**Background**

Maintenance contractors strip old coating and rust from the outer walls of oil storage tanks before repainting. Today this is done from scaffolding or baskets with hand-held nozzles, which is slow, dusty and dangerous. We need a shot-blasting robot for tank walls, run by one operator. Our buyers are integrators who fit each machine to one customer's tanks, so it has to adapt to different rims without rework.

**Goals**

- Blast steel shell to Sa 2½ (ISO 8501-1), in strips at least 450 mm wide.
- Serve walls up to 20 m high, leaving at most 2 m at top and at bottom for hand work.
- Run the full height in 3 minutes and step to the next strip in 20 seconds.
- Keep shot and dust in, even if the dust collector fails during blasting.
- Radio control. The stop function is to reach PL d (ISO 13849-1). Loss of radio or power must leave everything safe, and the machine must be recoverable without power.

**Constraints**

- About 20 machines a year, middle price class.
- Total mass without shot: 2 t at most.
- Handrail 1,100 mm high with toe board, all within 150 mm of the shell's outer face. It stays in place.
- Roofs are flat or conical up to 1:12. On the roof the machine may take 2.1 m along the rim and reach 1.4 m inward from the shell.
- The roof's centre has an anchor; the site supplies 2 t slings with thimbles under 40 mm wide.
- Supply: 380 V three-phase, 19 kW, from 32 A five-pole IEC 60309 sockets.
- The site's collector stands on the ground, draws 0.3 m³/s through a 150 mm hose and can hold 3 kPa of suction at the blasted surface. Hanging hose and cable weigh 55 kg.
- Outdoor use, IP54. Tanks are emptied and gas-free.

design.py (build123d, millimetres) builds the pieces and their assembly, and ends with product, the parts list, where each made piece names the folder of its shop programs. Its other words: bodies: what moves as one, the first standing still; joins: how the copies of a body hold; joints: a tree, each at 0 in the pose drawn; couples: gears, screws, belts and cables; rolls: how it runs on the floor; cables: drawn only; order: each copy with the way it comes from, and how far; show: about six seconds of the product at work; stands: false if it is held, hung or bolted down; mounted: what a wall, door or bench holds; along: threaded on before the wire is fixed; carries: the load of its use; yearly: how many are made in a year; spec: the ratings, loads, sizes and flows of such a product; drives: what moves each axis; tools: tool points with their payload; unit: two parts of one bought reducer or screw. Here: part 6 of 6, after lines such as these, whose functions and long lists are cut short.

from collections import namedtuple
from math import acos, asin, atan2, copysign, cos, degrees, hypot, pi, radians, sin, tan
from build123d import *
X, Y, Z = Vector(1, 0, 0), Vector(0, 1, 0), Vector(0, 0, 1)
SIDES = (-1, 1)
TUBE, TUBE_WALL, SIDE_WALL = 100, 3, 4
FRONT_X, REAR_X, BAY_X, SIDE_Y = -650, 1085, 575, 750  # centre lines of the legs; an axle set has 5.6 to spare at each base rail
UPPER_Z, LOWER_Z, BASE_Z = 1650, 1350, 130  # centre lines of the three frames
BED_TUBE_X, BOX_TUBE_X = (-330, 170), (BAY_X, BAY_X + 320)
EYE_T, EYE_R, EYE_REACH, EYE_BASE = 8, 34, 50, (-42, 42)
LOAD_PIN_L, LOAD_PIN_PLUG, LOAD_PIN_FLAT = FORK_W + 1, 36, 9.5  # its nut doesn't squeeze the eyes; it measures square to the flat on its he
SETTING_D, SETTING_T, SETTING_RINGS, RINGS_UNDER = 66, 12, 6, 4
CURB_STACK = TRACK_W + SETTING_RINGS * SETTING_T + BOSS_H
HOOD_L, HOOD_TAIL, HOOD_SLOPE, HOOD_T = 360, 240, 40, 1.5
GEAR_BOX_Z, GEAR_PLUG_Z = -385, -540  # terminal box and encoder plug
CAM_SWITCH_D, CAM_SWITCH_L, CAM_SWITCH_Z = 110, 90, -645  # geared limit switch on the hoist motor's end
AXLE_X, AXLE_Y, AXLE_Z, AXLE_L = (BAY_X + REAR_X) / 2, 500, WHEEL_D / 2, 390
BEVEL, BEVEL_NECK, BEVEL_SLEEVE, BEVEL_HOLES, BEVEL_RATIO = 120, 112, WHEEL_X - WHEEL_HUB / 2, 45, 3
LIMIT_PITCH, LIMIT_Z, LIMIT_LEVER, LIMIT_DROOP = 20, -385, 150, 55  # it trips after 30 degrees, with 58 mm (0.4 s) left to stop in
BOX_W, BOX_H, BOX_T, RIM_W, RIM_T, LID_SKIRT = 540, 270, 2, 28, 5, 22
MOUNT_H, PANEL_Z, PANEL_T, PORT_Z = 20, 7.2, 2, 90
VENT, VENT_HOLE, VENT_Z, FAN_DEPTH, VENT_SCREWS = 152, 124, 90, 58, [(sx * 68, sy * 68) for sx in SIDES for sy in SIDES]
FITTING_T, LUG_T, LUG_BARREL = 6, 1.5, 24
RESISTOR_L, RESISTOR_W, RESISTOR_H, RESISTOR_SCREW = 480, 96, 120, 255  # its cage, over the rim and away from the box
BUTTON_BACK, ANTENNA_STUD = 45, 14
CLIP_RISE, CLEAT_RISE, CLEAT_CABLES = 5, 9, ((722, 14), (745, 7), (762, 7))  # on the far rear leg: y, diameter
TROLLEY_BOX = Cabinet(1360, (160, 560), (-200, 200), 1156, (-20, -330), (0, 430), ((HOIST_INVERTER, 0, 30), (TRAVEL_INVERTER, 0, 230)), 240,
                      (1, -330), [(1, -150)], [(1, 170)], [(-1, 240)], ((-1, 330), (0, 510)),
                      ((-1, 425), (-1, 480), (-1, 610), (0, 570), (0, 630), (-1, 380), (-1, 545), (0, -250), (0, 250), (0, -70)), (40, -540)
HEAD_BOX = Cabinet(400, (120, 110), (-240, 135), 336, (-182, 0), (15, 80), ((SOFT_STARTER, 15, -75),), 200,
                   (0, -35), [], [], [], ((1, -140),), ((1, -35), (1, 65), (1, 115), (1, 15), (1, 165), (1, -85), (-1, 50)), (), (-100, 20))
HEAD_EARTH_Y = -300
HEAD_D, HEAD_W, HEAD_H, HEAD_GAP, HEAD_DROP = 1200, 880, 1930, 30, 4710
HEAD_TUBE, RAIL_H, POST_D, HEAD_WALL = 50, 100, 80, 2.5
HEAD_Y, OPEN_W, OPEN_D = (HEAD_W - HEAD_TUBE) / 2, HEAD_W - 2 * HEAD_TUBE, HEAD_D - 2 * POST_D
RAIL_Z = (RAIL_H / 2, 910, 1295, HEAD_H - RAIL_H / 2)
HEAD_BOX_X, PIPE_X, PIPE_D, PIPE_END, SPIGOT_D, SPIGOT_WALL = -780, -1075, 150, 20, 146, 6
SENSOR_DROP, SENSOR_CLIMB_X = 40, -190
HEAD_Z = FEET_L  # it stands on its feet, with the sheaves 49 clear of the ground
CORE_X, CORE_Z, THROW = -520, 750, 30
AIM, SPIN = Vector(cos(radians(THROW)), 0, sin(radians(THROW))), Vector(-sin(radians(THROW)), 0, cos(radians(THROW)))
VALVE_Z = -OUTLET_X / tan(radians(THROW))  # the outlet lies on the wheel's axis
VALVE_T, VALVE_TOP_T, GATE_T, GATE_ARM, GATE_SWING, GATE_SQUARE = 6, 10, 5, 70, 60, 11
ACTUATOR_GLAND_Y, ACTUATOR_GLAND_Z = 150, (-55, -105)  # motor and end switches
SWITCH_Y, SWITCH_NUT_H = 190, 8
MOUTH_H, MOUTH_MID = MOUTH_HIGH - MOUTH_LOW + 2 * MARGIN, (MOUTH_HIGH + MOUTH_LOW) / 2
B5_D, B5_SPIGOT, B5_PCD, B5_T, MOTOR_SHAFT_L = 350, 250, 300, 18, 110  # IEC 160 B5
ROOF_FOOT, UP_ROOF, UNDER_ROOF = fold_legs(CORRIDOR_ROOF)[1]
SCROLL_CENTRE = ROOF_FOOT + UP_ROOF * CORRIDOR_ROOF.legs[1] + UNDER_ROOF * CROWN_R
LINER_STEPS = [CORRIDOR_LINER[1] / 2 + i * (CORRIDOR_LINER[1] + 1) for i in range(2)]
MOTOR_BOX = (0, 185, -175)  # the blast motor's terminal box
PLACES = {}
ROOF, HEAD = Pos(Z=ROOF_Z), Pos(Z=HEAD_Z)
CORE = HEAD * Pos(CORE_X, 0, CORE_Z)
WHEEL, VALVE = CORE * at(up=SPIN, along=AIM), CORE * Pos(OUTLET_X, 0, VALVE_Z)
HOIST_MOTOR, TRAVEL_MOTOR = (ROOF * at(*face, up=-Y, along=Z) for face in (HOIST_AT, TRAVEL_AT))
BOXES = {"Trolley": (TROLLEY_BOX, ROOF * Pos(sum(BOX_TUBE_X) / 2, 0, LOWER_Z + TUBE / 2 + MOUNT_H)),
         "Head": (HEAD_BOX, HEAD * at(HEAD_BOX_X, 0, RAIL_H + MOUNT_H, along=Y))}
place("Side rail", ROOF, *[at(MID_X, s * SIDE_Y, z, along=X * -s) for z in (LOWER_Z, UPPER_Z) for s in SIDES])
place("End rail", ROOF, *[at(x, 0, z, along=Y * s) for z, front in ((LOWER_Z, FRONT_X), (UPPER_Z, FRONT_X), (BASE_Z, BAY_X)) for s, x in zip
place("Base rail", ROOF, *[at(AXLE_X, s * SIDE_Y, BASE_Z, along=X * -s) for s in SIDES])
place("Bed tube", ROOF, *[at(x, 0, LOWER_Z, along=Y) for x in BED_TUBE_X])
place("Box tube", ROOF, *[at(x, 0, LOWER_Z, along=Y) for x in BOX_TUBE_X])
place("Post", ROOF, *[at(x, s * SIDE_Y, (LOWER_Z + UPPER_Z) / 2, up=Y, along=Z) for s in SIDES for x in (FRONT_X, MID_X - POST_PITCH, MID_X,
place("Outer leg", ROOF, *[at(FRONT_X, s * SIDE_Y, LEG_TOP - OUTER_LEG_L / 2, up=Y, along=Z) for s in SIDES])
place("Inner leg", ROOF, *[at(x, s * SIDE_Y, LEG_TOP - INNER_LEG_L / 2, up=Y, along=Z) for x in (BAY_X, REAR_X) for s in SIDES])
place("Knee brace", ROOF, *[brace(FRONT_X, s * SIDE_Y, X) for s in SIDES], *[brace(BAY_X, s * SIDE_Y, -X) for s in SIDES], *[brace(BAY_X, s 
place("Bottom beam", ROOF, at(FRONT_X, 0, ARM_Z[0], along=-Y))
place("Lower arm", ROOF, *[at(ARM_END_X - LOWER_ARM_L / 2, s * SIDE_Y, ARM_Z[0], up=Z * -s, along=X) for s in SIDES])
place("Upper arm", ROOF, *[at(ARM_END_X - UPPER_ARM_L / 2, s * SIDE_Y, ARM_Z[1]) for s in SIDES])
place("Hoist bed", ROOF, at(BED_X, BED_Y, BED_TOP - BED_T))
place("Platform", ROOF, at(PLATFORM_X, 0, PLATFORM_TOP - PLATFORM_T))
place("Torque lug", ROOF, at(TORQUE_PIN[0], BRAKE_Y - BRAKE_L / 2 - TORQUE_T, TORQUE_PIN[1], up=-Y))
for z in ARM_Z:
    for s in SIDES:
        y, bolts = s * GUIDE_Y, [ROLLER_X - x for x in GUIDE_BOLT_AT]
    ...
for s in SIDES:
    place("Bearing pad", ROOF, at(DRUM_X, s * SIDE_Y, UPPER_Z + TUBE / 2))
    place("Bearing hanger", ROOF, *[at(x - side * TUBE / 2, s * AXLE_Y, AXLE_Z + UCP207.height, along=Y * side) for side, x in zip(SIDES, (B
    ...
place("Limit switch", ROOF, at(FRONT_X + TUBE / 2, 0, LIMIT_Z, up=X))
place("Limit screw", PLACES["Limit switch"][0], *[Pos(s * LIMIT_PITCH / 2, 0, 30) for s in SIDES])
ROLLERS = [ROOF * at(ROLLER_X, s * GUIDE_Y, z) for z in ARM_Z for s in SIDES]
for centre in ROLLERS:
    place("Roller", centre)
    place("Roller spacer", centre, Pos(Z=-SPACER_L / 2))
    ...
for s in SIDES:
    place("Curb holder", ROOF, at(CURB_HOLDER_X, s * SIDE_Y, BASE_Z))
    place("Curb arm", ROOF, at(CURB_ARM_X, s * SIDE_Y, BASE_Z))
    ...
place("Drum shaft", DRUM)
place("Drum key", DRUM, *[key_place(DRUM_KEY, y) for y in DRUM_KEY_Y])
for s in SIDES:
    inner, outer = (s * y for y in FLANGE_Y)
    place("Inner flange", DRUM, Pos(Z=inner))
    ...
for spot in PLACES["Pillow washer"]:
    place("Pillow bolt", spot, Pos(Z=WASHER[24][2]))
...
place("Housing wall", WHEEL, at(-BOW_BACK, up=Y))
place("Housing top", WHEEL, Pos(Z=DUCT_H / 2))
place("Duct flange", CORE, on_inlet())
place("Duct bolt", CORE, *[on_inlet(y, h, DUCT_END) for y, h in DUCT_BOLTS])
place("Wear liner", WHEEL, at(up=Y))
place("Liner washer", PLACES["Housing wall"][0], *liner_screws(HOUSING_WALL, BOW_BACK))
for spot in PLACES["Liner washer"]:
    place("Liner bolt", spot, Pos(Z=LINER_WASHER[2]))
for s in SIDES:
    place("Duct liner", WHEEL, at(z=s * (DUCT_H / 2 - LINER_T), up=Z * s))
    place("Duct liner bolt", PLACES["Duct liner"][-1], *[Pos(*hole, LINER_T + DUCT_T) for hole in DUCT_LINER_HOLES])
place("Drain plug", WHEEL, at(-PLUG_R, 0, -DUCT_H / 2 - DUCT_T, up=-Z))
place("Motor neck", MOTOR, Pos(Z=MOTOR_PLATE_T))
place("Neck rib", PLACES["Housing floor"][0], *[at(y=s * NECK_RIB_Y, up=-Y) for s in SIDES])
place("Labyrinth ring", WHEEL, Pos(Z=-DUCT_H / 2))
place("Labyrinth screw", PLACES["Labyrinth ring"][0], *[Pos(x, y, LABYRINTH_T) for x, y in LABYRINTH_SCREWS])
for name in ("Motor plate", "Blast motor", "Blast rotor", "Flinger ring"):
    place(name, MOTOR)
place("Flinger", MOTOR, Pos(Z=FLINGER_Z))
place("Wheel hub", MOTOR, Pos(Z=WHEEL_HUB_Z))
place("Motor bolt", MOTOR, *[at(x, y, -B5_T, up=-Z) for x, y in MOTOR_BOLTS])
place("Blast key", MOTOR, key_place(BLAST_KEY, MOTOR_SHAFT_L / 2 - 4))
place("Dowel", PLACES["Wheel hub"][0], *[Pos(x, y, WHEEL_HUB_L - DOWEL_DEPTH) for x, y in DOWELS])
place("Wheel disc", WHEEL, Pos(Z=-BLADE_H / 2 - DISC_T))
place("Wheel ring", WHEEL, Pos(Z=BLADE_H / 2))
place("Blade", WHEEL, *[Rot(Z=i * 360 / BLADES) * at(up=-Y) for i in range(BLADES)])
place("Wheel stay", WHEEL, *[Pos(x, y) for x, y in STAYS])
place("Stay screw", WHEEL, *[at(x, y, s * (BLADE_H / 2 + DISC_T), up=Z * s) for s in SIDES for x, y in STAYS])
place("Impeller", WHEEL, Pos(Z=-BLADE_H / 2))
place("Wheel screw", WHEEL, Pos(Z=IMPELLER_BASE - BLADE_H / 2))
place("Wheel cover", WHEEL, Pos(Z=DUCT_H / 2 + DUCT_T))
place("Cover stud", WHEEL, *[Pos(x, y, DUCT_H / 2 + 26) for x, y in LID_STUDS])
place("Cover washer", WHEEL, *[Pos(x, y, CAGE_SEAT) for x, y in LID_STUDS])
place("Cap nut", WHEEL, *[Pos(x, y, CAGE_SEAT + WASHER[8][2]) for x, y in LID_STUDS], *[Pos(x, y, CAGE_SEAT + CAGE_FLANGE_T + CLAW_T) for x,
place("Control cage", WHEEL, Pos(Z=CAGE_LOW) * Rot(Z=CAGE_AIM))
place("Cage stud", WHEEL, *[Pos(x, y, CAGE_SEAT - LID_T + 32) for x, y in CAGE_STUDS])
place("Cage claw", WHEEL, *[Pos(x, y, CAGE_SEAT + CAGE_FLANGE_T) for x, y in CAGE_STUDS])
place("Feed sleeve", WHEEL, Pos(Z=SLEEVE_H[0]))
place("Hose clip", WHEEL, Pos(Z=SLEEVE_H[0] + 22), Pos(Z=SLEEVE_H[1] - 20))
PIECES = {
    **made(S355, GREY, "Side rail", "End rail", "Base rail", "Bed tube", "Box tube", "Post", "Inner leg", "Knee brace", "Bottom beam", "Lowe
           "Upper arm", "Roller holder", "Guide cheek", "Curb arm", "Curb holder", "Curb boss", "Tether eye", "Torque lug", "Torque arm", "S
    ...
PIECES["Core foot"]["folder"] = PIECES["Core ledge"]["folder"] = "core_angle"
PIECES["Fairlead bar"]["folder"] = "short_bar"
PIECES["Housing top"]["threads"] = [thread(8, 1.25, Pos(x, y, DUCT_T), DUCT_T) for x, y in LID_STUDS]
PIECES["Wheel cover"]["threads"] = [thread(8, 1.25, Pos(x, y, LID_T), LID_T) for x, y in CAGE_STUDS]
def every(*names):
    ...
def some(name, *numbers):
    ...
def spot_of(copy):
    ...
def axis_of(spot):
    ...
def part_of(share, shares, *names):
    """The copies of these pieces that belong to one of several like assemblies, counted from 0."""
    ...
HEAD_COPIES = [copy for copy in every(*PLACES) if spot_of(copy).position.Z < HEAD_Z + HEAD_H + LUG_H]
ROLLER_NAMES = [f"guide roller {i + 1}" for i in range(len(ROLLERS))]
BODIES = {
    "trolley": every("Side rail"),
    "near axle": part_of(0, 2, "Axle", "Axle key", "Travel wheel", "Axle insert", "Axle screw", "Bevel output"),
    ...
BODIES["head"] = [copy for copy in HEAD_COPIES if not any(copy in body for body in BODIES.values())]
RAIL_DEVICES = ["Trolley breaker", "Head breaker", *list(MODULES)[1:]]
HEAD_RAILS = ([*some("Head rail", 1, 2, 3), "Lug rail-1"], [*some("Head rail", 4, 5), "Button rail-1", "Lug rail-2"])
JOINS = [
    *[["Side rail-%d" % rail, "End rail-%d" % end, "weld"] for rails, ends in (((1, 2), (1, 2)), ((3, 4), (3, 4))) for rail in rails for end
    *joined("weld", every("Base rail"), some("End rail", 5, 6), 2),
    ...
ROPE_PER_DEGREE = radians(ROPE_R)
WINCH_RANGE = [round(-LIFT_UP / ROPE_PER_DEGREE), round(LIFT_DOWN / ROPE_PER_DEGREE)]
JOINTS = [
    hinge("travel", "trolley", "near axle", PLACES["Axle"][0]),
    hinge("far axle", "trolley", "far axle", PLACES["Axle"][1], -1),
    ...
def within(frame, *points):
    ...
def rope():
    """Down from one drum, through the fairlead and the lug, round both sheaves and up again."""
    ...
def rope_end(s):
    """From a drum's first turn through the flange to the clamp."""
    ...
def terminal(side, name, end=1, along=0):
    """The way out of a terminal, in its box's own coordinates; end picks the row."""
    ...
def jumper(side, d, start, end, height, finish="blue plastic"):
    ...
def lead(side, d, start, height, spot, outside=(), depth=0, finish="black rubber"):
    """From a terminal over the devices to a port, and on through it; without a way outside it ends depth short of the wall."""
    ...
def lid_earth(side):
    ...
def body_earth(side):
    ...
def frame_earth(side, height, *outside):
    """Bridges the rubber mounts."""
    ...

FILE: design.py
def box_wiring(side):
    box, t = BOXES[side][0], lambda *spot: terminal(side, *spot)
    return [lead(side, 10, t("Breaker", -1, -15), 215, box.inlet, depth=32, finish="grey plastic"),
            lead(side, 5, t("earth"), 190, (box.inlet[0], box.inlet[1] + 14), depth=32, finish="green plastic"), lid_earth(side), body_earth(side),
            jumper(side, 8, t("Breaker", 1, -10), t("Contactor", 1), 150, "grey plastic"),
            jumper(side, 5, t("Breaker", -1, 8), t("Control breaker", -1), 125, "grey plastic"),
            jumper(side, 5, t("Control breaker", 1), t("Power supply", -1, 8), 175, "grey plastic"),
            *[jumper(side, 8, t("Contactor", -1, 12 - 24 * i), t(name, -1, 20), 200 + 32 * i, "grey plastic") for i, name in enumerate(DRIVE_NAMES[side])],
            *[lead(side, 4, t("Safety relay", 1, -5), 180, spot, depth=BUTTON_BACK, finish="yellow plastic") for spot in box.stop],
            *[lead(side, 4, t("Safety relay", 1.15, 5), 195, spot, depth=BUTTON_BACK, finish="yellow plastic") for spot in box.key],
            *[lead(side, 5, t("Receiver", 1, -15), 245, spot, depth=ANTENNA_STUD) for spot in box.antenna],
            jumper(side, 3, t("Safety relay", 1.15, -5), t("Receiver", 1), 160, "yellow plastic"),
            jumper(side, 3, t("Controller", -1, -28), t("Safety relay", -1.15, 4), 144, "yellow plastic"),
            jumper(side, 3, t("Safety relay", -1, 4), t("Contactor", -1), 135, "yellow plastic"),
            jumper(side, 3, t("Power supply", 1, -8), t("Safety relay", 1, 6), 135),
            jumper(side, 3, t("Power supply", 1, 2), t("Controller", 1, -28), 130),
            jumper(side, 3, t("Power supply", 1, 12), t("Receiver", 1, 15), 142),
            jumper(side, 3, t("Receiver", -1, -15), t("Controller", -1, 28), 90),
            jumper(side, 3, t("Receiver", -1, 15), t("Safety relay", -1, -5), 152, "yellow plastic"),
            jumper(side, 4, t("Safety relay", -1.3), t("supply"), 248),
            *[jumper(side, 4, t("Controller", -1, 7 * n), t(f"in {n}"), 230 + 8 * n) for n in (1, 2)],
            *[jumper(side, 4, t("Controller", -1, -14 * i), t(name, -1, -25), 190 + 32 * i) for i, name in enumerate(DRIVE_NAMES[side])]]


def gearmotor_entry(motor, s):
    """The last straight to a gland of a gearmotor's terminal box, or to its encoder plug (s = 0)."""
    if s:
        return within(motor, (160, s * 26, GEAR_BOX_Z - 135), (160, s * 26, GEAR_BOX_Z - 72))
    return within(motor, (185, 0, GEAR_PLUG_Z), (140, 0, GEAR_PLUG_Z))


def trolley_leads():
    box, t, leg_x = TROLLEY_BOX, lambda *spot: terminal("Trolley", *spot), REAR_X - TUBE / 2 - CLEAT_RISE
    level, floor_x, outer_y = LOWER_Z + TUBE / 2 + MOUNT_H + PORT_Z, sum(BOX_TUBE_X) / 2 + TROLLEY_BOX.floor_x, FAR_Y + CLIP_RISE
    beam_x, (motor_y, brake_y, encoder_y) = FRONT_X + TUBE / 2 + CLIP_RISE, (y for y, _ in CLEAT_CABLES)
    resistor_x, pin_x = BED_TUBE_X[1] + (TUBE + RESISTOR_H) / 2, REAR_X + TUBE / 2 + EYE_REACH
    to_hoist = lambda spot, y, z: within(ROOF, (360, spot[1], level), (150, y, z))
    down_leg = lambda spot, y, z: within(ROOF, (floor_x, spot[1], 1270), (leg_x, y, 1050), (leg_x, y, z))
    return [lead("Trolley", 14, t("Hoist inverter", 1), 255, box.big[0], to_hoist(box.big[0], 440, 1754) + gearmotor_entry(HOIST_MOTOR, -1)),
            lead("Trolley", 7, t("out 1"), 120, box.small[0], to_hoist(box.small[0], 470, 1820) + within(HOIST_MOTOR, (226, 26, -550)) + gearmotor_entry(HOIST_MOTOR, 1)),
            lead("Trolley", 7, t("Controller", 1, 26), 205, box.small[1], to_hoist(box.small[1], 560, 1779) + gearmotor_entry(HOIST_MOTOR, 0)),
            lead("Trolley", 14, t("Travel inverter", 1), 235, box.big[1], down_leg(box.big[1], motor_y, 620) + gearmotor_entry(TRAVEL_MOTOR, -1)),
            lead("Trolley", 7, t("out 2"), 130, box.small[3], down_leg(box.small[3], brake_y, 690) + gearmotor_entry(TRAVEL_MOTOR, 1)),
            lead("Trolley", 7, t("Controller", 1, 12), 218, box.small[4], down_leg(box.small[4], encoder_y, 600) + gearmotor_entry(TRAVEL_MOTOR, 0)),
            lead("Trolley", 7, t("Safety relay", 1.3), 230, box.small[2], within(
                ROOF, (390, box.small[2][1], level), (390, outer_y, level - 60), (390, outer_y, LOWER_Z), (FRONT_X, outer_y, LOWER_Z), (FRONT_X, outer_y, -235),
                (FRONT_X + 85, outer_y, -235), (FRONT_X + 85, 660, -235), (beam_x, 600, LIMIT_CABLE_Z), (beam_x, 90, LIMIT_CABLE_Z),
                (FRONT_X + 65, 0, LIMIT_CABLE_Z), (FRONT_X + 65, 0, LIMIT_Z + 26))),
            lead("Trolley", 7, t("Hoist inverter", 1, 45), 210, box.small[5], within(
                ROOF, (resistor_x, box.small[5][1], level), (resistor_x, box.small[5][1], LOWER_Z), (resistor_x, RESISTOR_L / 2, LOWER_Z))),
            lead("Trolley", 7, t("Safety relay", 1.3, 7), 242, box.small[6], within(ROOF, (360, box.small[6][1], level))
                 + within(HOIST_MOTOR, (0, -160, CAM_SWITCH_Z), (0, -CAM_SWITCH_D / 2 - 15, CAM_SWITCH_Z))),
            *[lead("Trolley", 7, t("Safety relay", -1.3, 7 * s), 200, spot, within(ROOF, (floor_x, spot[1], 1270), (pin_x, spot[1], 1270), (pin_x, spot[1], LOWER_Z))
                   + within(pin, (0, 0, LOAD_PIN_PLUG))) for s, spot, pin in zip(SIDES, box.small[7:9], PLACES["Load pin"])],
            frame_earth("Trolley", 165, *within(ROOF, (floor_x, box.small[-1][1], LOWER_Z))),
            jumper("Trolley", 4, t("Power supply", 1, -16), [(BOX_W / 2 - 40, box.vents[0], VENT_Z + VENT_HOLE / 2 - 0.5)], 200)]

def head_leads():
    box, t, rail_y, above = HEAD_BOX, lambda *spot: terminal("Head", *spot), OPEN_W / 2 - CLIP_RISE, RAIL_Z[1] + 90
    over_switch, past_box = HEAD_H - 32, BOX_W / 2 + 85
    out = lambda spot, top, y=rail_y: within(HEAD, (HEAD_BOX_X - spot[1], y, RAIL_H + MOUNT_H + PORT_Z), (HEAD_BOX_X - spot[1], y, top))
    return [lead("Head", 16, t("Soft starter", 1), 240, box.big[0], out(box.big[0], 325, past_box)
                 + within(MOTOR, *[(-175, y, MOTOR_BOX[2]) for y in (past_box, MOTOR_BOX[1])], (-100, *MOTOR_BOX[1:]))),
            frame_earth("Head", 205, *within(BOXES["Head"][1], (HEAD_EARTH_Y - LUG_BARREL - 40, box.small[-1][1], PORT_Z))),
            jumper("Head", 4, t("out 2"), t("Soft starter", 1, 30), 165),
            *[lead("Head", 7, start, height, spot, out(spot, CORE_Z + VALVE_Z + z) + within(VALVE, (0, GATE_ARM + ACTUATOR_GLAND_Y + 50, z), (0, GATE_ARM + ACTUATOR_GLAND_Y, z)))
              for start, height, spot, z in zip((t("out 1"), t("Controller", 1, -10)), (150, 190), (box.small[0], box.small[3]), ACTUATOR_GLAND_Z)],
            lead("Head", 7, t("Safety relay", 1, -5), 215, box.small[4], out(box.small[4], RAIL_Z[1], 340) + within(PLACES["Stop button"][1], (0, 0, -BUTTON_BACK))),
            lead("Head", 7, t("Receiver", 1, -15), 228, box.small[5], out(box.small[5], RAIL_Z[1], 340) + within(PLACES["Antenna"][1], (0, 0, -ANTENNA_STUD))),
            lead("Head", 7, t("Controller", 1, 12), 120, box.small[1], out(box.small[1], 1160) + within(HEAD, (SENSOR_CLIMB_X, rail_y, 1200), (SENSOR_CLIMB_X, rail_y, 1790))
                 + within(SENSOR, (0, 0, -100), (0, 0, -38))),
            lead("Head", 7, t("Controller", 1, 26), 100, box.small[2], out(box.small[2], above)
                 + within(HEAD, (PIPE_X, rail_y, 1200), (PIPE_X, rail_y, over_switch), (PIPE_X, SWITCH_Y, over_switch)) + within(PLACES["Suction switch"][0], (0, 0, 60)))]


# ================================================================ order of assembly
def put(copies, way=Z, travel=300):
    return {"put": [copies] if isinstance(copies, str) else copies, "from": list(way), "travel": travel}


def through(copies, *moves):
    return {"put": [copies] if isinstance(copies, str) else copies, "path": [list(move) for move in moves]}


def fit(copies, travel=60, way=1):
    """Each copy comes in along its own z axis; those that come the same way share a step."""
    steps = {}
    for copy in copies:
        steps.setdefault(tuple(round(v, 4) + 0.0 for v in axis_of(spot_of(copy)) * way), []).append(copy)
    return [put(group, direction, travel) for direction, group in steps.items()]


def both(copies, way, travel=300):
    """The first half from -way, the second from +way."""
    half = len(copies) // 2
    return [put(copies[:half], -way, travel), put(copies[half:], way, travel)]


def first(*copies):
    return {"put": list(copies)}


def group(name, *steps):
    return {"group": name, "steps": list(steps)}


def roller_steps(i):
    one = lambda *names: part_of(i, len(ROLLERS), *names)
    inner, outer = one("Roller bearing inner"), one("Roller bearing outer")
    return [*fit(one("Guide bolt"), 160), *fit(one("Guide nut"), 40),
            group(ROLLER_NAMES[i], first(*one("Roller")), put([inner[1], outer[1]], -Z, 40), put(one("Roller spacer"), Z, 90), put([inner[0], outer[0]], Z, 40)),
            put("@" + ROLLER_NAMES[i], X, 200), put(one("Distance ring"), X, 200), put(one("Roller pin"), Z, 150),
            put(f"Pin washer-{i + 1}", -Z, 32), put(f"Pin nut-{i + 1}", -Z, 30)]


def curb_steps(i):
    one = lambda *names: part_of(i, 2, *names)
    rings = [put(copy, Z, CURB_STACK) for copy in one("Setting ring")]
    return [group(f"curb arm {i + 1}", first(*one("Curb arm")), put(one("Curb boss"), -X, 50)), put(f"@curb arm {i + 1}", -X, 260),
            *fit(one("Curb pin"), 140), *fit(one("Curb pin washer"), 32), *fit(one("Curb pin nut"), 30),
            group(f"curb spindle {i + 1}", first(*one("Curb spindle")), put(one("Curb roller", "Curb roller core"), Z, CURB_STACK), *rings[:RINGS_UNDER]),
            put(f"@curb spindle {i + 1}", -Z, CURB_STACK), *rings[RINGS_UNDER:], *fit(one("Spindle cap"), 30), *fit(one("Spindle bolt"), 50)]


def box_steps(side, *way_in):
    one = lambda *names: [copy for copy in every(*names) if (copy in HEAD_COPIES) == (side == "Head")]
    floor, studs, lugs, nuts = BOXES[side][1], one("Earth stud"), one("Earth lug"), one("Earth nut")
    inside = lambda *names: [through(copy, axis_of(spot_of(copy)) * 70, ((floor * Pos(Z=BOX_H / 2)).position - spot_of(copy).position) / 2, Z * BOX_H) for copy in one(*names)]
    outer, inner = (("Stop button", "Recovery switch", "Antenna"), ("Button nut", "Recovery nut", "Antenna nut")) if BOXES[side][0].stop else ((), ())
    return [group(f"{side} weldment", first(f"{side} box-1"), *both(one("Box end"), Plane(floor).y_dir, 100), put(f"{side} rim-1", Z, 50)),
            group(f"{side} shell", first(f"@{side} weldment"), *inside("Fitting nut"), put(studs[5], -Z, 30), put(lugs[5], Z, 30), put(nuts[5], Z, 30),
                  *fit(one("Large gland", "Small gland", *outer), 110),
                  *inside("Large gland nut", "Small gland nut", *inner), *fit(one("Supply inlet", "Filter fan", "Exit filter"), 110), *fit(one("Fitting screw"), 80)),
            group(f"{side} controls", first(f"{side} panel-1"), put(one("Drive nut", "Rail nut", "Board spacer") + studs[:4], -Z, 30), put(one("DIN rail") + lugs[:4], Z, 30),
                  put(one("Rail screw") + nuts[:4], Z, 30), put(one(*RAIL_DEVICES), Z, 30),
                  put(every(*DRIVE_NAMES[side]), Z, 200), *fit(one("Drive screw"), 200), put(one("Interface board"), Z, 30), *fit(one("Board screw"), 30)),
            group(f"{side} cover", first(f"{side} lid-1"), put(studs[4], Z, 30), put(lugs[4], -Z, 30), put(nuts[4], -Z, 30)),
            *fit(one("Frame lug"), 30), *fit(one("Frame lug screw"), 30), *fit(one("Rubber mount"), 40),
             through(f"@{side} shell", *way_in), *fit(one("Floor nut"), 300), put(f"@{side} controls", Z, 320), *fit(one("Panel nut"), 300),
            put(f"{side} gasket-1", Z, 40), put(f"@{side} cover", Z, 60), *fit(every(f"{side} lid screw"), 30),
            *[step for clip in one("Cable clip", "Cable cleat") for step in fit([clip], 40)]]


def drum_steps(i):
    out, hubs = Y * SIDES[i], part_of(i, 2, "Drum hub")
    one = lambda *names: part_of(i, 2, *names)
    return [group(f"drum {i + 1}", first(*one("Drum barrel")), put(one("Inner flange"), -out, 50), put(one("Outer flange"), out, 50), put(hubs[0], -out, 100), put(hubs[1], out, 100)),
            group(f"roped drum {i + 1}", first(f"@drum {i + 1}"), {"put": one("Rope coil"), "in_place": "wound"}, *fit(one("Rope clamp")), *fit(one("Clamp screw")))]


def axle_steps(i):
    one, keys = lambda *names: part_of(i, 2, *names), part_of(i, 2, "Axle key")
    way, blocks, inserts = X * SIDES[i], one("Axle bearing"), one("Axle insert")
    return [group(f"axle {i + 1}", first(*one("Axle")), put(keys[1], Z, 30), put(one("Bevel gearbox", "Bevel input", "Bevel output"), X, 300), put([keys[0], keys[2], *one("Gearbox shim", "Input key")], Z, 120),
                  *both(one("Travel wheel"), way, 150), put([blocks[0], inserts[0]], -way, 80), put([blocks[1], inserts[1]], way, 80), *fit(one("Axle screw"), 80))]


def gearmotor_steps(name, n, *way_in):
    """The gearmotor goes in and is bolted down; then its sprocket goes on."""
    one = lambda piece: part_of(n - 1, 2, piece)
    return [group(f"{name} drive", first(f"{name} gearmotor-1", f"{name} gearmotor shaft-1"), put(f"Gearmotor key-{n}", Z, 200)), through(f"@{name} drive", *way_in),
            *[through(part_of(2 * n - 2 + i, 4, "Foot bolt"), Z * 70, X * -s * 80) for i, s in enumerate(SIDES)], *fit(one("Foot washer"), 40), *fit(one("Foot nut"), 40),
            put(f"{name} sprocket-1", -Y, 120), put(f"Sprocket screw-{n}", Z, 200)]


def guard_steps(name, n, *way_out):
    return [group(f"{name} guarding", first(f"{name} guard-1"), put(f"{name} band-1", Y, 50), put(f"Guard foot-{n}", -Y, 50)),
            {"put": [f"{name} chain-1"], "in_place": "threaded"}, through(f"@{name} guarding", Y * -100, Z * 30, *way_out), *fit(part_of(n - 1, 2, "Guard screw"), 40)]


def liner_steps():
    """All come in through the mouth and up the corridor; the scroll is then turned about its centre, up against the roof."""
    down, clear, liners = Vector(-UP_ROOF.X, 0, -UP_ROOF.Y), Vector(UNDER_ROOF.X, 0, UNDER_ROOF.Y) * 3, every("Corridor liner")
    centre = (CORE * Pos(SCROLL_CENTRE.X, 0, SCROLL_CENTRE.Y)).position
    return [{**through("Scroll liner-1", clear, down * 715, X * 450), "turn": {"at": list(centre), "axis": list(Y), "angle": 65}},
            *[through(liner, clear, down * 900) for liner in liners[:2]],
            *[through(liner, AIM * 15, SPIN * (step - 570), X * 400) for liner, step in zip(liners[2:], LINER_STEPS)], *fit(every("Corridor bolt"), 15),
            put(every("Cheek liner"), down, 950), *fit(every("Cheek bolt")), put(every("Side liner"), AIM, 400), *fit(every("Side liner bolt"))]


TROLLEY_FRAME_STEPS = [
    first("End rail-1"), put(every("Bed tube", "Box tube") + ["End rail-2"]), *both(some("Side rail", 1, 2), Y), put("Hoist bed-1"), put("Torque lug-1"),
    put(every("Fairlead shelf"), -Z), put(every("Tether eye"), X), put(every("Post")), put(some("End rail", 3, 4)), put(some("Side rail", 3, 4)), put(every("Bearing pad")),
    put(every("Outer leg", "Inner leg"), -Z), put(some("Knee brace", 1, 3, 2, 4), -Z, 1500), put(some("Knee brace", 5, 6), -Z, 1500),
    group("base", first("End rail-5"), put("End rail-6", X), *both(every("Base rail"), Y), put(every("Bearing hanger"), -Z), put("Platform-1"),
          put("Guard back-1"), put(every("Skirt front", "Skirt back"), -Z), put(every("Skirt end", "Line pad"), -Z)),
    put("@base", -Z), put(every("Curb holder"), -X), put("Bottom beam-1", -Z), put(every("Lower arm"), -Z), *both(every("Upper arm"), Y),
    put(every("Arm cap"), X, 100), put(some("Roller holder", 1, 3), -Y), put(some("Roller holder", 2, 4), Y), put(every("Holder cap"), -X),
    put(every("Holder sleeve"), Z, 120)]
TROLLEY_STEPS = [
    *axle_steps(0), *axle_steps(1),
    group("undercarriage", first("Line shaft-1"), put("Line key-2", Z, 40), put("Line sprocket-1", -Y, 400), put("Sprocket screw-3", Z, 80),
          *[put(part_of(i, 2, "Line bearing", "Line insert"), Y * s, 220) for i, s in enumerate(SIDES)], *fit(every("Line insert screw"), 80),
          put(some("Line key", 1, 3) + every("Bearing shim"), Z, 60), *both(every("Coupling"), Y, 80), put("@axle 1", -Y, 150), put("@axle 2", Y, 150), put(every("Coupling screw"), Z, 60)),
    put("@undercarriage", -Z), *[put([nut for nut in every("Hanger nut") if (abs(spot_of(nut).position.Y) - AXLE_Y) * spot_of(nut).position.Y * s > 0], Y * s, 110) for s in SIDES],
    *fit(every("Hanger washer", "Line washer"), 150), *fit(every("Hanger bolt", "Line bolt"), 150), *fit(every("Bevel screw"), 40), through(every("Foot shim"), Z * 30, X * 600),
    *gearmotor_steps("Travel", 2, Y * 60, Z * 50, X * 600), *guard_steps("Travel", 2, X * 600),
    *curb_steps(0), *curb_steps(1), put(every("Guide cheek"), X, 400), *[step for i in range(len(ROLLERS)) for step in roller_steps(i)],
    *fit(every("Load pin"), 120), *fit(every("Pin keeper"), 40), *fit(every("Pin keeper screw"), 40), *fit(every("Load pin washer"), 40), *fit(every("Load pin nut"), 40),
    put(every("Fairlead"), Z, 450), put(every("Fairlead bar"), Z, 450), *fit(every("Fairlead screw"), 450), put("Limit switch-1", X, 100), *fit(every("Limit screw")),
    *gearmotor_steps("Hoist", 1, Z * 500),
    *drum_steps(0), *drum_steps(1),
    group("overspeed brake", first("Overspeed brake-1", "Overspeed rotor-1"), put("Torque arm-1", -Y, 50), *fit(every("Brake bolt"))),
    group("winch", first("Drum shaft-1"), put(some("Drum key", 5, 6), Z, 40), put("Drum sprocket-1", -Y, 800), put("Hub screw-5", Z, 100), put("@overspeed brake", Y, 850),
          put(some("Drum key", 1, 2, 3, 4), Z, 200), put("@roped drum 1", -Y, 700), put("@roped drum 2", Y, 700), put(some("Hub screw", 1, 2, 3, 4), Z, 150),
          put(["Pillow block-1", "Pillow insert-1"], -Y, 150), put(["Pillow block-2", "Pillow insert-2"], Y, 150), put(every("Insert screw"), Z, 100)),
    put("@winch", Z, 700), *fit(every("Pillow washer"), 250), *fit(every("Pillow bolt"), 250), *fit(every("Torque bolt")), *fit(every("Torque nut"), 30),
    *guard_steps("Hoist", 1, X * 200, Z * 600),
    put("Chain hood-1", Vector(-cos(radians(HOOD_SLOPE)), 0, sin(radians(HOOD_SLOPE))), 450), *fit(every("Hood screw"), 100),
    *fit([insert for insert in every("Rivet nut") if insert not in HEAD_COPIES], 30),
    through("Braking resistor-1", X * 60, Z * 450), through(every("Resistor screw"), X * 60, Z * 450), *box_steps("Trolley", Z * 30, X * -60, Z * 400)]
WHEEL_STEPS = [
    group("wheel housing", first("Housing floor-1"), put("Motor neck-1", -SPIN, 100), put("Motor plate-1", -SPIN, 100), put("Housing wall-1", SPIN, 150),
          put("Housing top-1", SPIN, 100), put("Duct flange-1", AIM, 100), *both(every("Neck rib"), Y, 250)),
    group("blast motor", first("Blast motor-1", "Blast rotor-1"), put("Blast key-1", AIM, 200), put("Flinger ring-1", SPIN, 130), put("Flinger-1", SPIN, 130)),
    group("blast wheel", first("Wheel disc-1"), put(every("Wheel stay", "Blade"), SPIN, 100), put("Wheel ring-1", SPIN, 50), *fit(every("Stay screw"), 40)),
    group("hub", first("Wheel hub-1"), put(every("Dowel"), SPIN, 40)),
    group("thrower", first("@wheel housing"), put("Wear liner-1", AIM, 550), *fit(every("Liner washer"), 30), *fit(every("Liner bolt")),
          put("Labyrinth ring-1", SPIN, 150), *fit(every("Labyrinth screw"), 150),
          put(every("Duct liner"), AIM, 200), *fit(every("Duct liner bolt"), 30), *fit(every("Drain plug"), 20), put("@blast motor", -SPIN, 150),
          *[through(copy, SPIN * -40, spot_of(copy).position - MOTOR.position + SPIN * B5_T) for copy in every("Motor bolt")],
          put("@hub", SPIN, 250), put("@blast wheel", SPIN, 150), put("Impeller-1", SPIN, 120), put("Wheel screw-1", SPIN, 150),
          put(every("Cover stud"), SPIN, 40), put("Wheel cover-1", SPIN, 60), put(every("Cover washer"), SPIN, 40), put(some("Cap nut", 1, 2, 3, 4), SPIN, 40),
          put(every("Cage stud"), SPIN, 50), put("Control cage-1", SPIN, 130), put(every("Cage claw"), SPIN, 70), put(some("Cap nut", 5, 6), SPIN, 60),
          put("Feed sleeve-1", SPIN, 60), put(every("Hose clip"), SPIN, 100))]
CORE_STEPS = [
    group("hopper", first("Hopper trough-1"), put("Valve top-1", -Z, 50), put("Hopper back-1", -X, 50), put("Hopper wall-1", X, 50), put(every("Screen runner"), Z, 120)),
    group("chute", first("Back wall-1"), put("Dust spigot-1", -Z)),
    group("screen", first("Hopper screen-1"), *both(every("Screen end"), Y, 30)),
    group("roof", first("Corridor roof-1"), put("Baffle-1", -Z, 150)),
    group("reclaim body", first("@hopper"), put("Inner wall-1", X), put("Nut frame-1", AIM), put("@chute", Z), put("@roof", Z, 600),
          *both(every("Side plate"), Y, 50), *both(every("Core foot"), Y, 100), *fit(every("Switch nut"))),
    group("valve body", first("Valve bottom-1"), put("Feed spout-1", -Z, 50), put("Spindle sleeve-1", Z, 50), put("Valve spacer-1", Z, 80)),
    group("valve", first("@valve body"), put(["Valve actuator-1", "Valve spindle-1"], -Z, 120),
          *fit(every("Actuator screw"), 30), put("Valve gate-1", Z, 30), put("Gate washer-1", Z, 30), put("Gate screw-1", Z, 30)),
    group("core", first("@reclaim body"), *liner_steps(), through("Weir-1", X * 100, Z * -28, Y * -650), *fit(every("Weir bolt"), 20),
          put("@screen", -Y, 700), *fit(every("Screen cap"), 30), *fit(every("Screen screw"), 30),
          put("Valve nozzle-1", -Z, 30), *fit(every("Nozzle screw"), 30), put("@valve", -Z, 60), *fit(every("Valve screw"), 90),
          through("@thrower", SPIN * -120, AIM * -100), *[through(every("Duct bolt")[i::2], AIM * -30, SPIN * s * 60) for i, s in enumerate(SIDES)],
          put("Hatch gasket-1", Z, 50), put("Hatch lid-1", Z, 50), *fit(every("Hatch screw"), 40),
          *fit(every("Bottom seal", "Top brush"), 40), *fit(every("Side seal"), 40), *fit(every("Long bar", "Short bar"), 40), *fit(every("Seal screw"), 40))]
HEAD_STEPS = [
    *[group(f"head side {i + 1}", first(part_of(i, 2, "Head post")[0]), put(HEAD_RAILS[i], X, 100), put(part_of(i, 2, "Head post")[1], X, 100),
            put(part_of(i, 2, "Post cap"), Z, 30), put(part_of(i, 2, "Landing plate"), -Z, 30), put(part_of(i, 2, "Cover strip")[:6], Y * s, 60), put(part_of(i, 2, "Cover strip")[6:] + part_of(i, 2, "Front strip", "Core ledge"), Y * -s, 120))
      for i, s in enumerate(SIDES)],
    group("head frame", first("@head side 1"), put(every("Cross rail", "Box rail"), Y, 100), put("@head side 2", Y, 100), put(every("Sheave cheek"), -Z), put("Pipe stay-1", -Z, 150),
          put(every("Wall lug", "Sensor tab", "Hose eye"), X, 100), put("Top rib-1", Z, 50)),
    group("head", first("@head frame"), *fit([insert for insert in every("Rivet nut") if insert in HEAD_COPIES], 30),
          *[put(part_of(i, 4, "Ball unit", "Wall ball"), X, 100) for i in range(4)], *fit(every("Ball unit nut"), 30),
          put("@core", -X, 1400), *fit(every("Core bolt"), 50), *fit(every("Core nut"), 30), *fit(every("Suction switch"), 100),
          put(["Stop button-2", "Antenna-2"], Y, 80), put(["Button nut-2", "Antenna nut-2"], -Y, 80),
          *[group(f"sheave {i + 1}", first(f"Sheave-{i + 1}"), put(f"Sheave bush-{i + 1}", X, 60)) for i in range(2)], put(["@sheave 1"], -Z), put(["@sheave 2"], -Z),
          *fit(every("Sheave pin"), 120), *fit(some("Pin washer", 5, 6), 40), *fit(some("Pin nut", 5, 6), 40),
          put(every("Rope keeper"), -Z, 100), *fit(every("Keeper bolt"), 100), *fit(every("Keeper nut"), 30), *both(every("Rope lug"), Y, 50),
          *[through(part_of(i, 2, name), Y * -s * 120, Z * 100) for name in ("Lug sleeve", "Lug screw") for i, s in enumerate(SIDES)],
          put("Sensor nut-2", -X, 50), put("Wall sensor-1", X, 120), put("Sensor nut-1", X, 80),
          *box_steps("Head", Z * 70, X * -800), put("Dust pipe-1", -Z, 1700), *fit(every("Pipe screw"), 30),
          *both(every("Lower cover"), Y, 50), *both(every("Middle cover"), Y, 50), *both(every("Upper cover"), Y, 50), put("Front cover-1", -X, 50), put("Top cover-1", Z, 50),
          *fit(every("Cover screw"), 30))]

# Along the rim, so that the strips overlap. The trolley steps with the valve shut and the hoist running: sliding lips hardly resist
# sideways, so the head closes on its ropes' line within half a metre of lift, even at full descent.
STRIP_STEP = 520

product = {
    "name": "Rope-hung shot-blasting robot for tank walls",
    "yearly": 20,
    "pieces": PIECES,
    "bodies": BODIES,
    "joins": JOINS,
    "joints": JOINTS,
    "couples": [
        {"follows": "line shaft", "drive": "travel", "ratio": BEVEL_RATIO, "between": ["Bevel input-1", "Bevel output-1"], "unit": True},
        {"follows": "far axle", "drive": "line shaft", "ratio": 1 / BEVEL_RATIO, "between": ["Bevel output-2", "Bevel input-2"], "unit": True},
        {"follows": "travel output", "drive": "line shaft", "between": ["Travel sprocket-1", "Line sprocket-1"], "belt": "Travel chain-1"},
        {"follows": "hoist output", "drive": "winch", "between": ["Hoist sprocket-1", "Drum sprocket-1"], "belt": "Hoist chain-1"},
        {"follows": "hoist", "drive": "winch", "ratio": ROPE_PER_DEGREE, "drum": "Rope coil-2"}],
    # Hoist: 20 N m x 59 x 2 at 0.87 gives 2050 N m and 8.7 m/min; 1100 kg on the rope asks 1240 N m.
    # Travel: 261:1 gives 2.7 m/min; the inverter holds the torque to what the two bevel gearboxes bear.
    # Blast wheel: 260 kg of shot a minute leave it at 60 m/s and take 9 of the motor's 15 kW.
    # Shot valve: 20 N m at 60 degrees a second are 21 W, and winding its spring takes as much again, of 96 W. Declutched, it shuts in 0.1 s.
    "drives": [
        {"joint": "winch", "by": ["Hoist gearmotor-1", "Hoist gearmotor shaft-1"], "rated": 2050, "peak": 3000, "speed": 73, "brake": True},
        {"joint": "travel", "by": ["Travel gearmotor-1", "Travel gearmotor shaft-1"], "rated": 400, "peak": 600, "speed": 33, "brake": True},
        {"joint": "blast wheel", "by": ["Blast motor-1", "Blast rotor-1"], "rated": 49, "peak": 110, "speed": 17580},
        {"joint": "shot valve", "by": ["Valve actuator-1", "Valve spindle-1"], "rated": 20, "peak": 20, "speed": 60}],

    # The hoist lifts the head and this much, 1100 kg at most. In use 50 kg of shot and 55 kg of hose and lead hang on it.
    "tools": [{"on": "Inner wall-1", "at": [0, 0, HEAD_Z + CORE_Z + MOUTH_MID], "payload_kg": 385}],
    # Trolley, 380 V 3~ 10 A from the inlet through the 16 A breaker and the contactor:
    #   hoist inverter -> hoist motor 6.8 A, cable 4G2.5; travel inverter -> travel motor 2 A, cable 4G1.5.
    #   Lowering feeds up to 1 kW back for half the time, which the hoist inverter passes to the braking resistor.
    # In each box the 6 A control breaker takes 230 V from the inlet ahead of the motors' breaker, and feeds the power supply. So a motor's
    #   fault or earth leak leaves controller, radio and safety link alive: the head's valve shuts, and the winch brings it down as usual.
    # Trolley, 24 V 10 A from the power supply: controller, receiver, safety relay, load pins, filter fan 0.3 A;
    #   through the safety relay, the interface board. Board output 1 -> hoist brake 2 A; output 2 -> travel brake 1 A.
    #   Both encoders -> controller, which ends the ranges and reads overload and slack rope from the hoist inverter's torque.
    #   Final upper limit switch, the geared limit switch's lower cam (three turns left on the drums) and both load pins (a tether
    #   slack or overloaded) -> safety relay. A key on the hand-held radio bridges a limit switch, for creeping off it only.
    #   Recovery switch -> safety relay: while it is held it bridges the head's link, and nothing else, so that a dead head is lowered at creep speed.
    #   With no supply at all the hoist brake is lifted by its hand lever, and the centrifugal brake lets the head down.
    # Head, 380 V 3~ 30 A from its own inlet through the 32 A breaker and the contactor: soft starter -> blast motor 28 A, cable 4G6.
    #   The soft starter refuses a lead whose phases are swapped, so the wheel can't run backward.
    # Head, 24 V 10 A from the power supply: controller, receiver, safety relay; through the safety relay, the interface board.
    #   Board output 1 -> valve actuator 4 A; output 2 -> soft starter's run input. The actuator's end switches -> controller.
    #   Wall sensor and suction switch -> controller, which trips the valve and stops the wheel without either,
    #   and shuts the valve when the radio says that the hoist stands.
    # Each board reads its outputs back to the controller, which drops the safety relay if one stays on. Its clamps let a coil's
    # current die against 48 V, so that a brake grips in about 50 ms.
    # Each inlet's earth has a stud of its own on the panel; from there wires go to bare studs on the box's body and its lid, to the frame,
    # and to the motors in their cables.
    # A stop button drops its own safety relay, and by its third contact the receiver's stop input. The two receivers and the hand-held
    # radio form one safety link, each with its antenna outside the steel: any stop, or loss of radio, drops both safety relays. They open
    # the contactors and take the boards' supply away: all motors stop, the brakes grip and the valve springs shut, whatever the controllers do.
    "cables": [rope(), *[rope_end(s) for s in SIDES], *box_wiring("Trolley"), *trolley_leads(), *box_wiring("Head"), *head_leads()],
    "order": [*TROLLEY_FRAME_STEPS, *TROLLEY_STEPS, *WHEEL_STEPS, *CORE_STEPS, *HEAD_STEPS, put("@head", Z, 500)],
    # It rides the tank's rim on its wheels, and can't stand on its own: the head's weight would tip it outward. Two tethers of 2 t, which are
    # site rigging, run from its load pins to the roof's centre and pull against the guide rollers on the shell, with 15 kN in all at the
    # rated load; either holds that alone. Nothing runs unless both pins feel their pull.
    # If both give way it tips 10 mm, onto the skids under its curb rollers, which stand on the rim. That leaves 9.1 kN m at the rated load for the
    # curb rollers to hold against the lower guide rollers: 11.7 kN a roller on a flat roof, 13.8 on a cone of 1:12, and 28 when laid on suddenly.
    # The outer legs then have 337 MPa of 460, the braces 290 of 355, the side rails 240 and a curb pin 185; a guide roller's bearings bear 29 kN.
    "stands": False,
    "mounted": every("Travel wheel"),
    "rolls": {"along": [0, 1, 0], "wheels": []},
    "show": [
        {"move": {"shot valve": GATE_SWING, "blast wheel": 720}, "seconds": 0.7, "steady": True},
        {"move": {"winch": WINCH_RANGE[0] + 260, "blast wheel": 3600}, "seconds": 2.2, "steady": True},
        {"move": {"shot valve": 0, "blast wheel": 4140}, "seconds": 0.5, "steady": True},
        {"move": {"roll": STRIP_STEP, "travel": round(degrees(STRIP_STEP / AXLE_Z)), "winch": WINCH_RANGE[0] + 10}, "seconds": 1.2},
        {"move": {"shot valve": GATE_SWING, "blast wheel": 4680}, "seconds": 0.5, "steady": True},
        {"move": {"winch": 0, "blast wheel": 7200}, "seconds": 2, "steady": True}],
    "carries": [{"on": ["Hopper trough-1"], "newtons": 1300}],  # a brim-full hopper
    "spec": {"grams": 1700000, "volts": 380, "watts": 19000, "ip": 54,
             "flows": [{"of": "air", "in": [-HEAD_GAP, 0, HEAD_Z + CORE_Z + MOUTH_MID], "out": [PIPE_X, 0, HEAD_Z + PIPE_END + 10], "bore": 120}]},
}
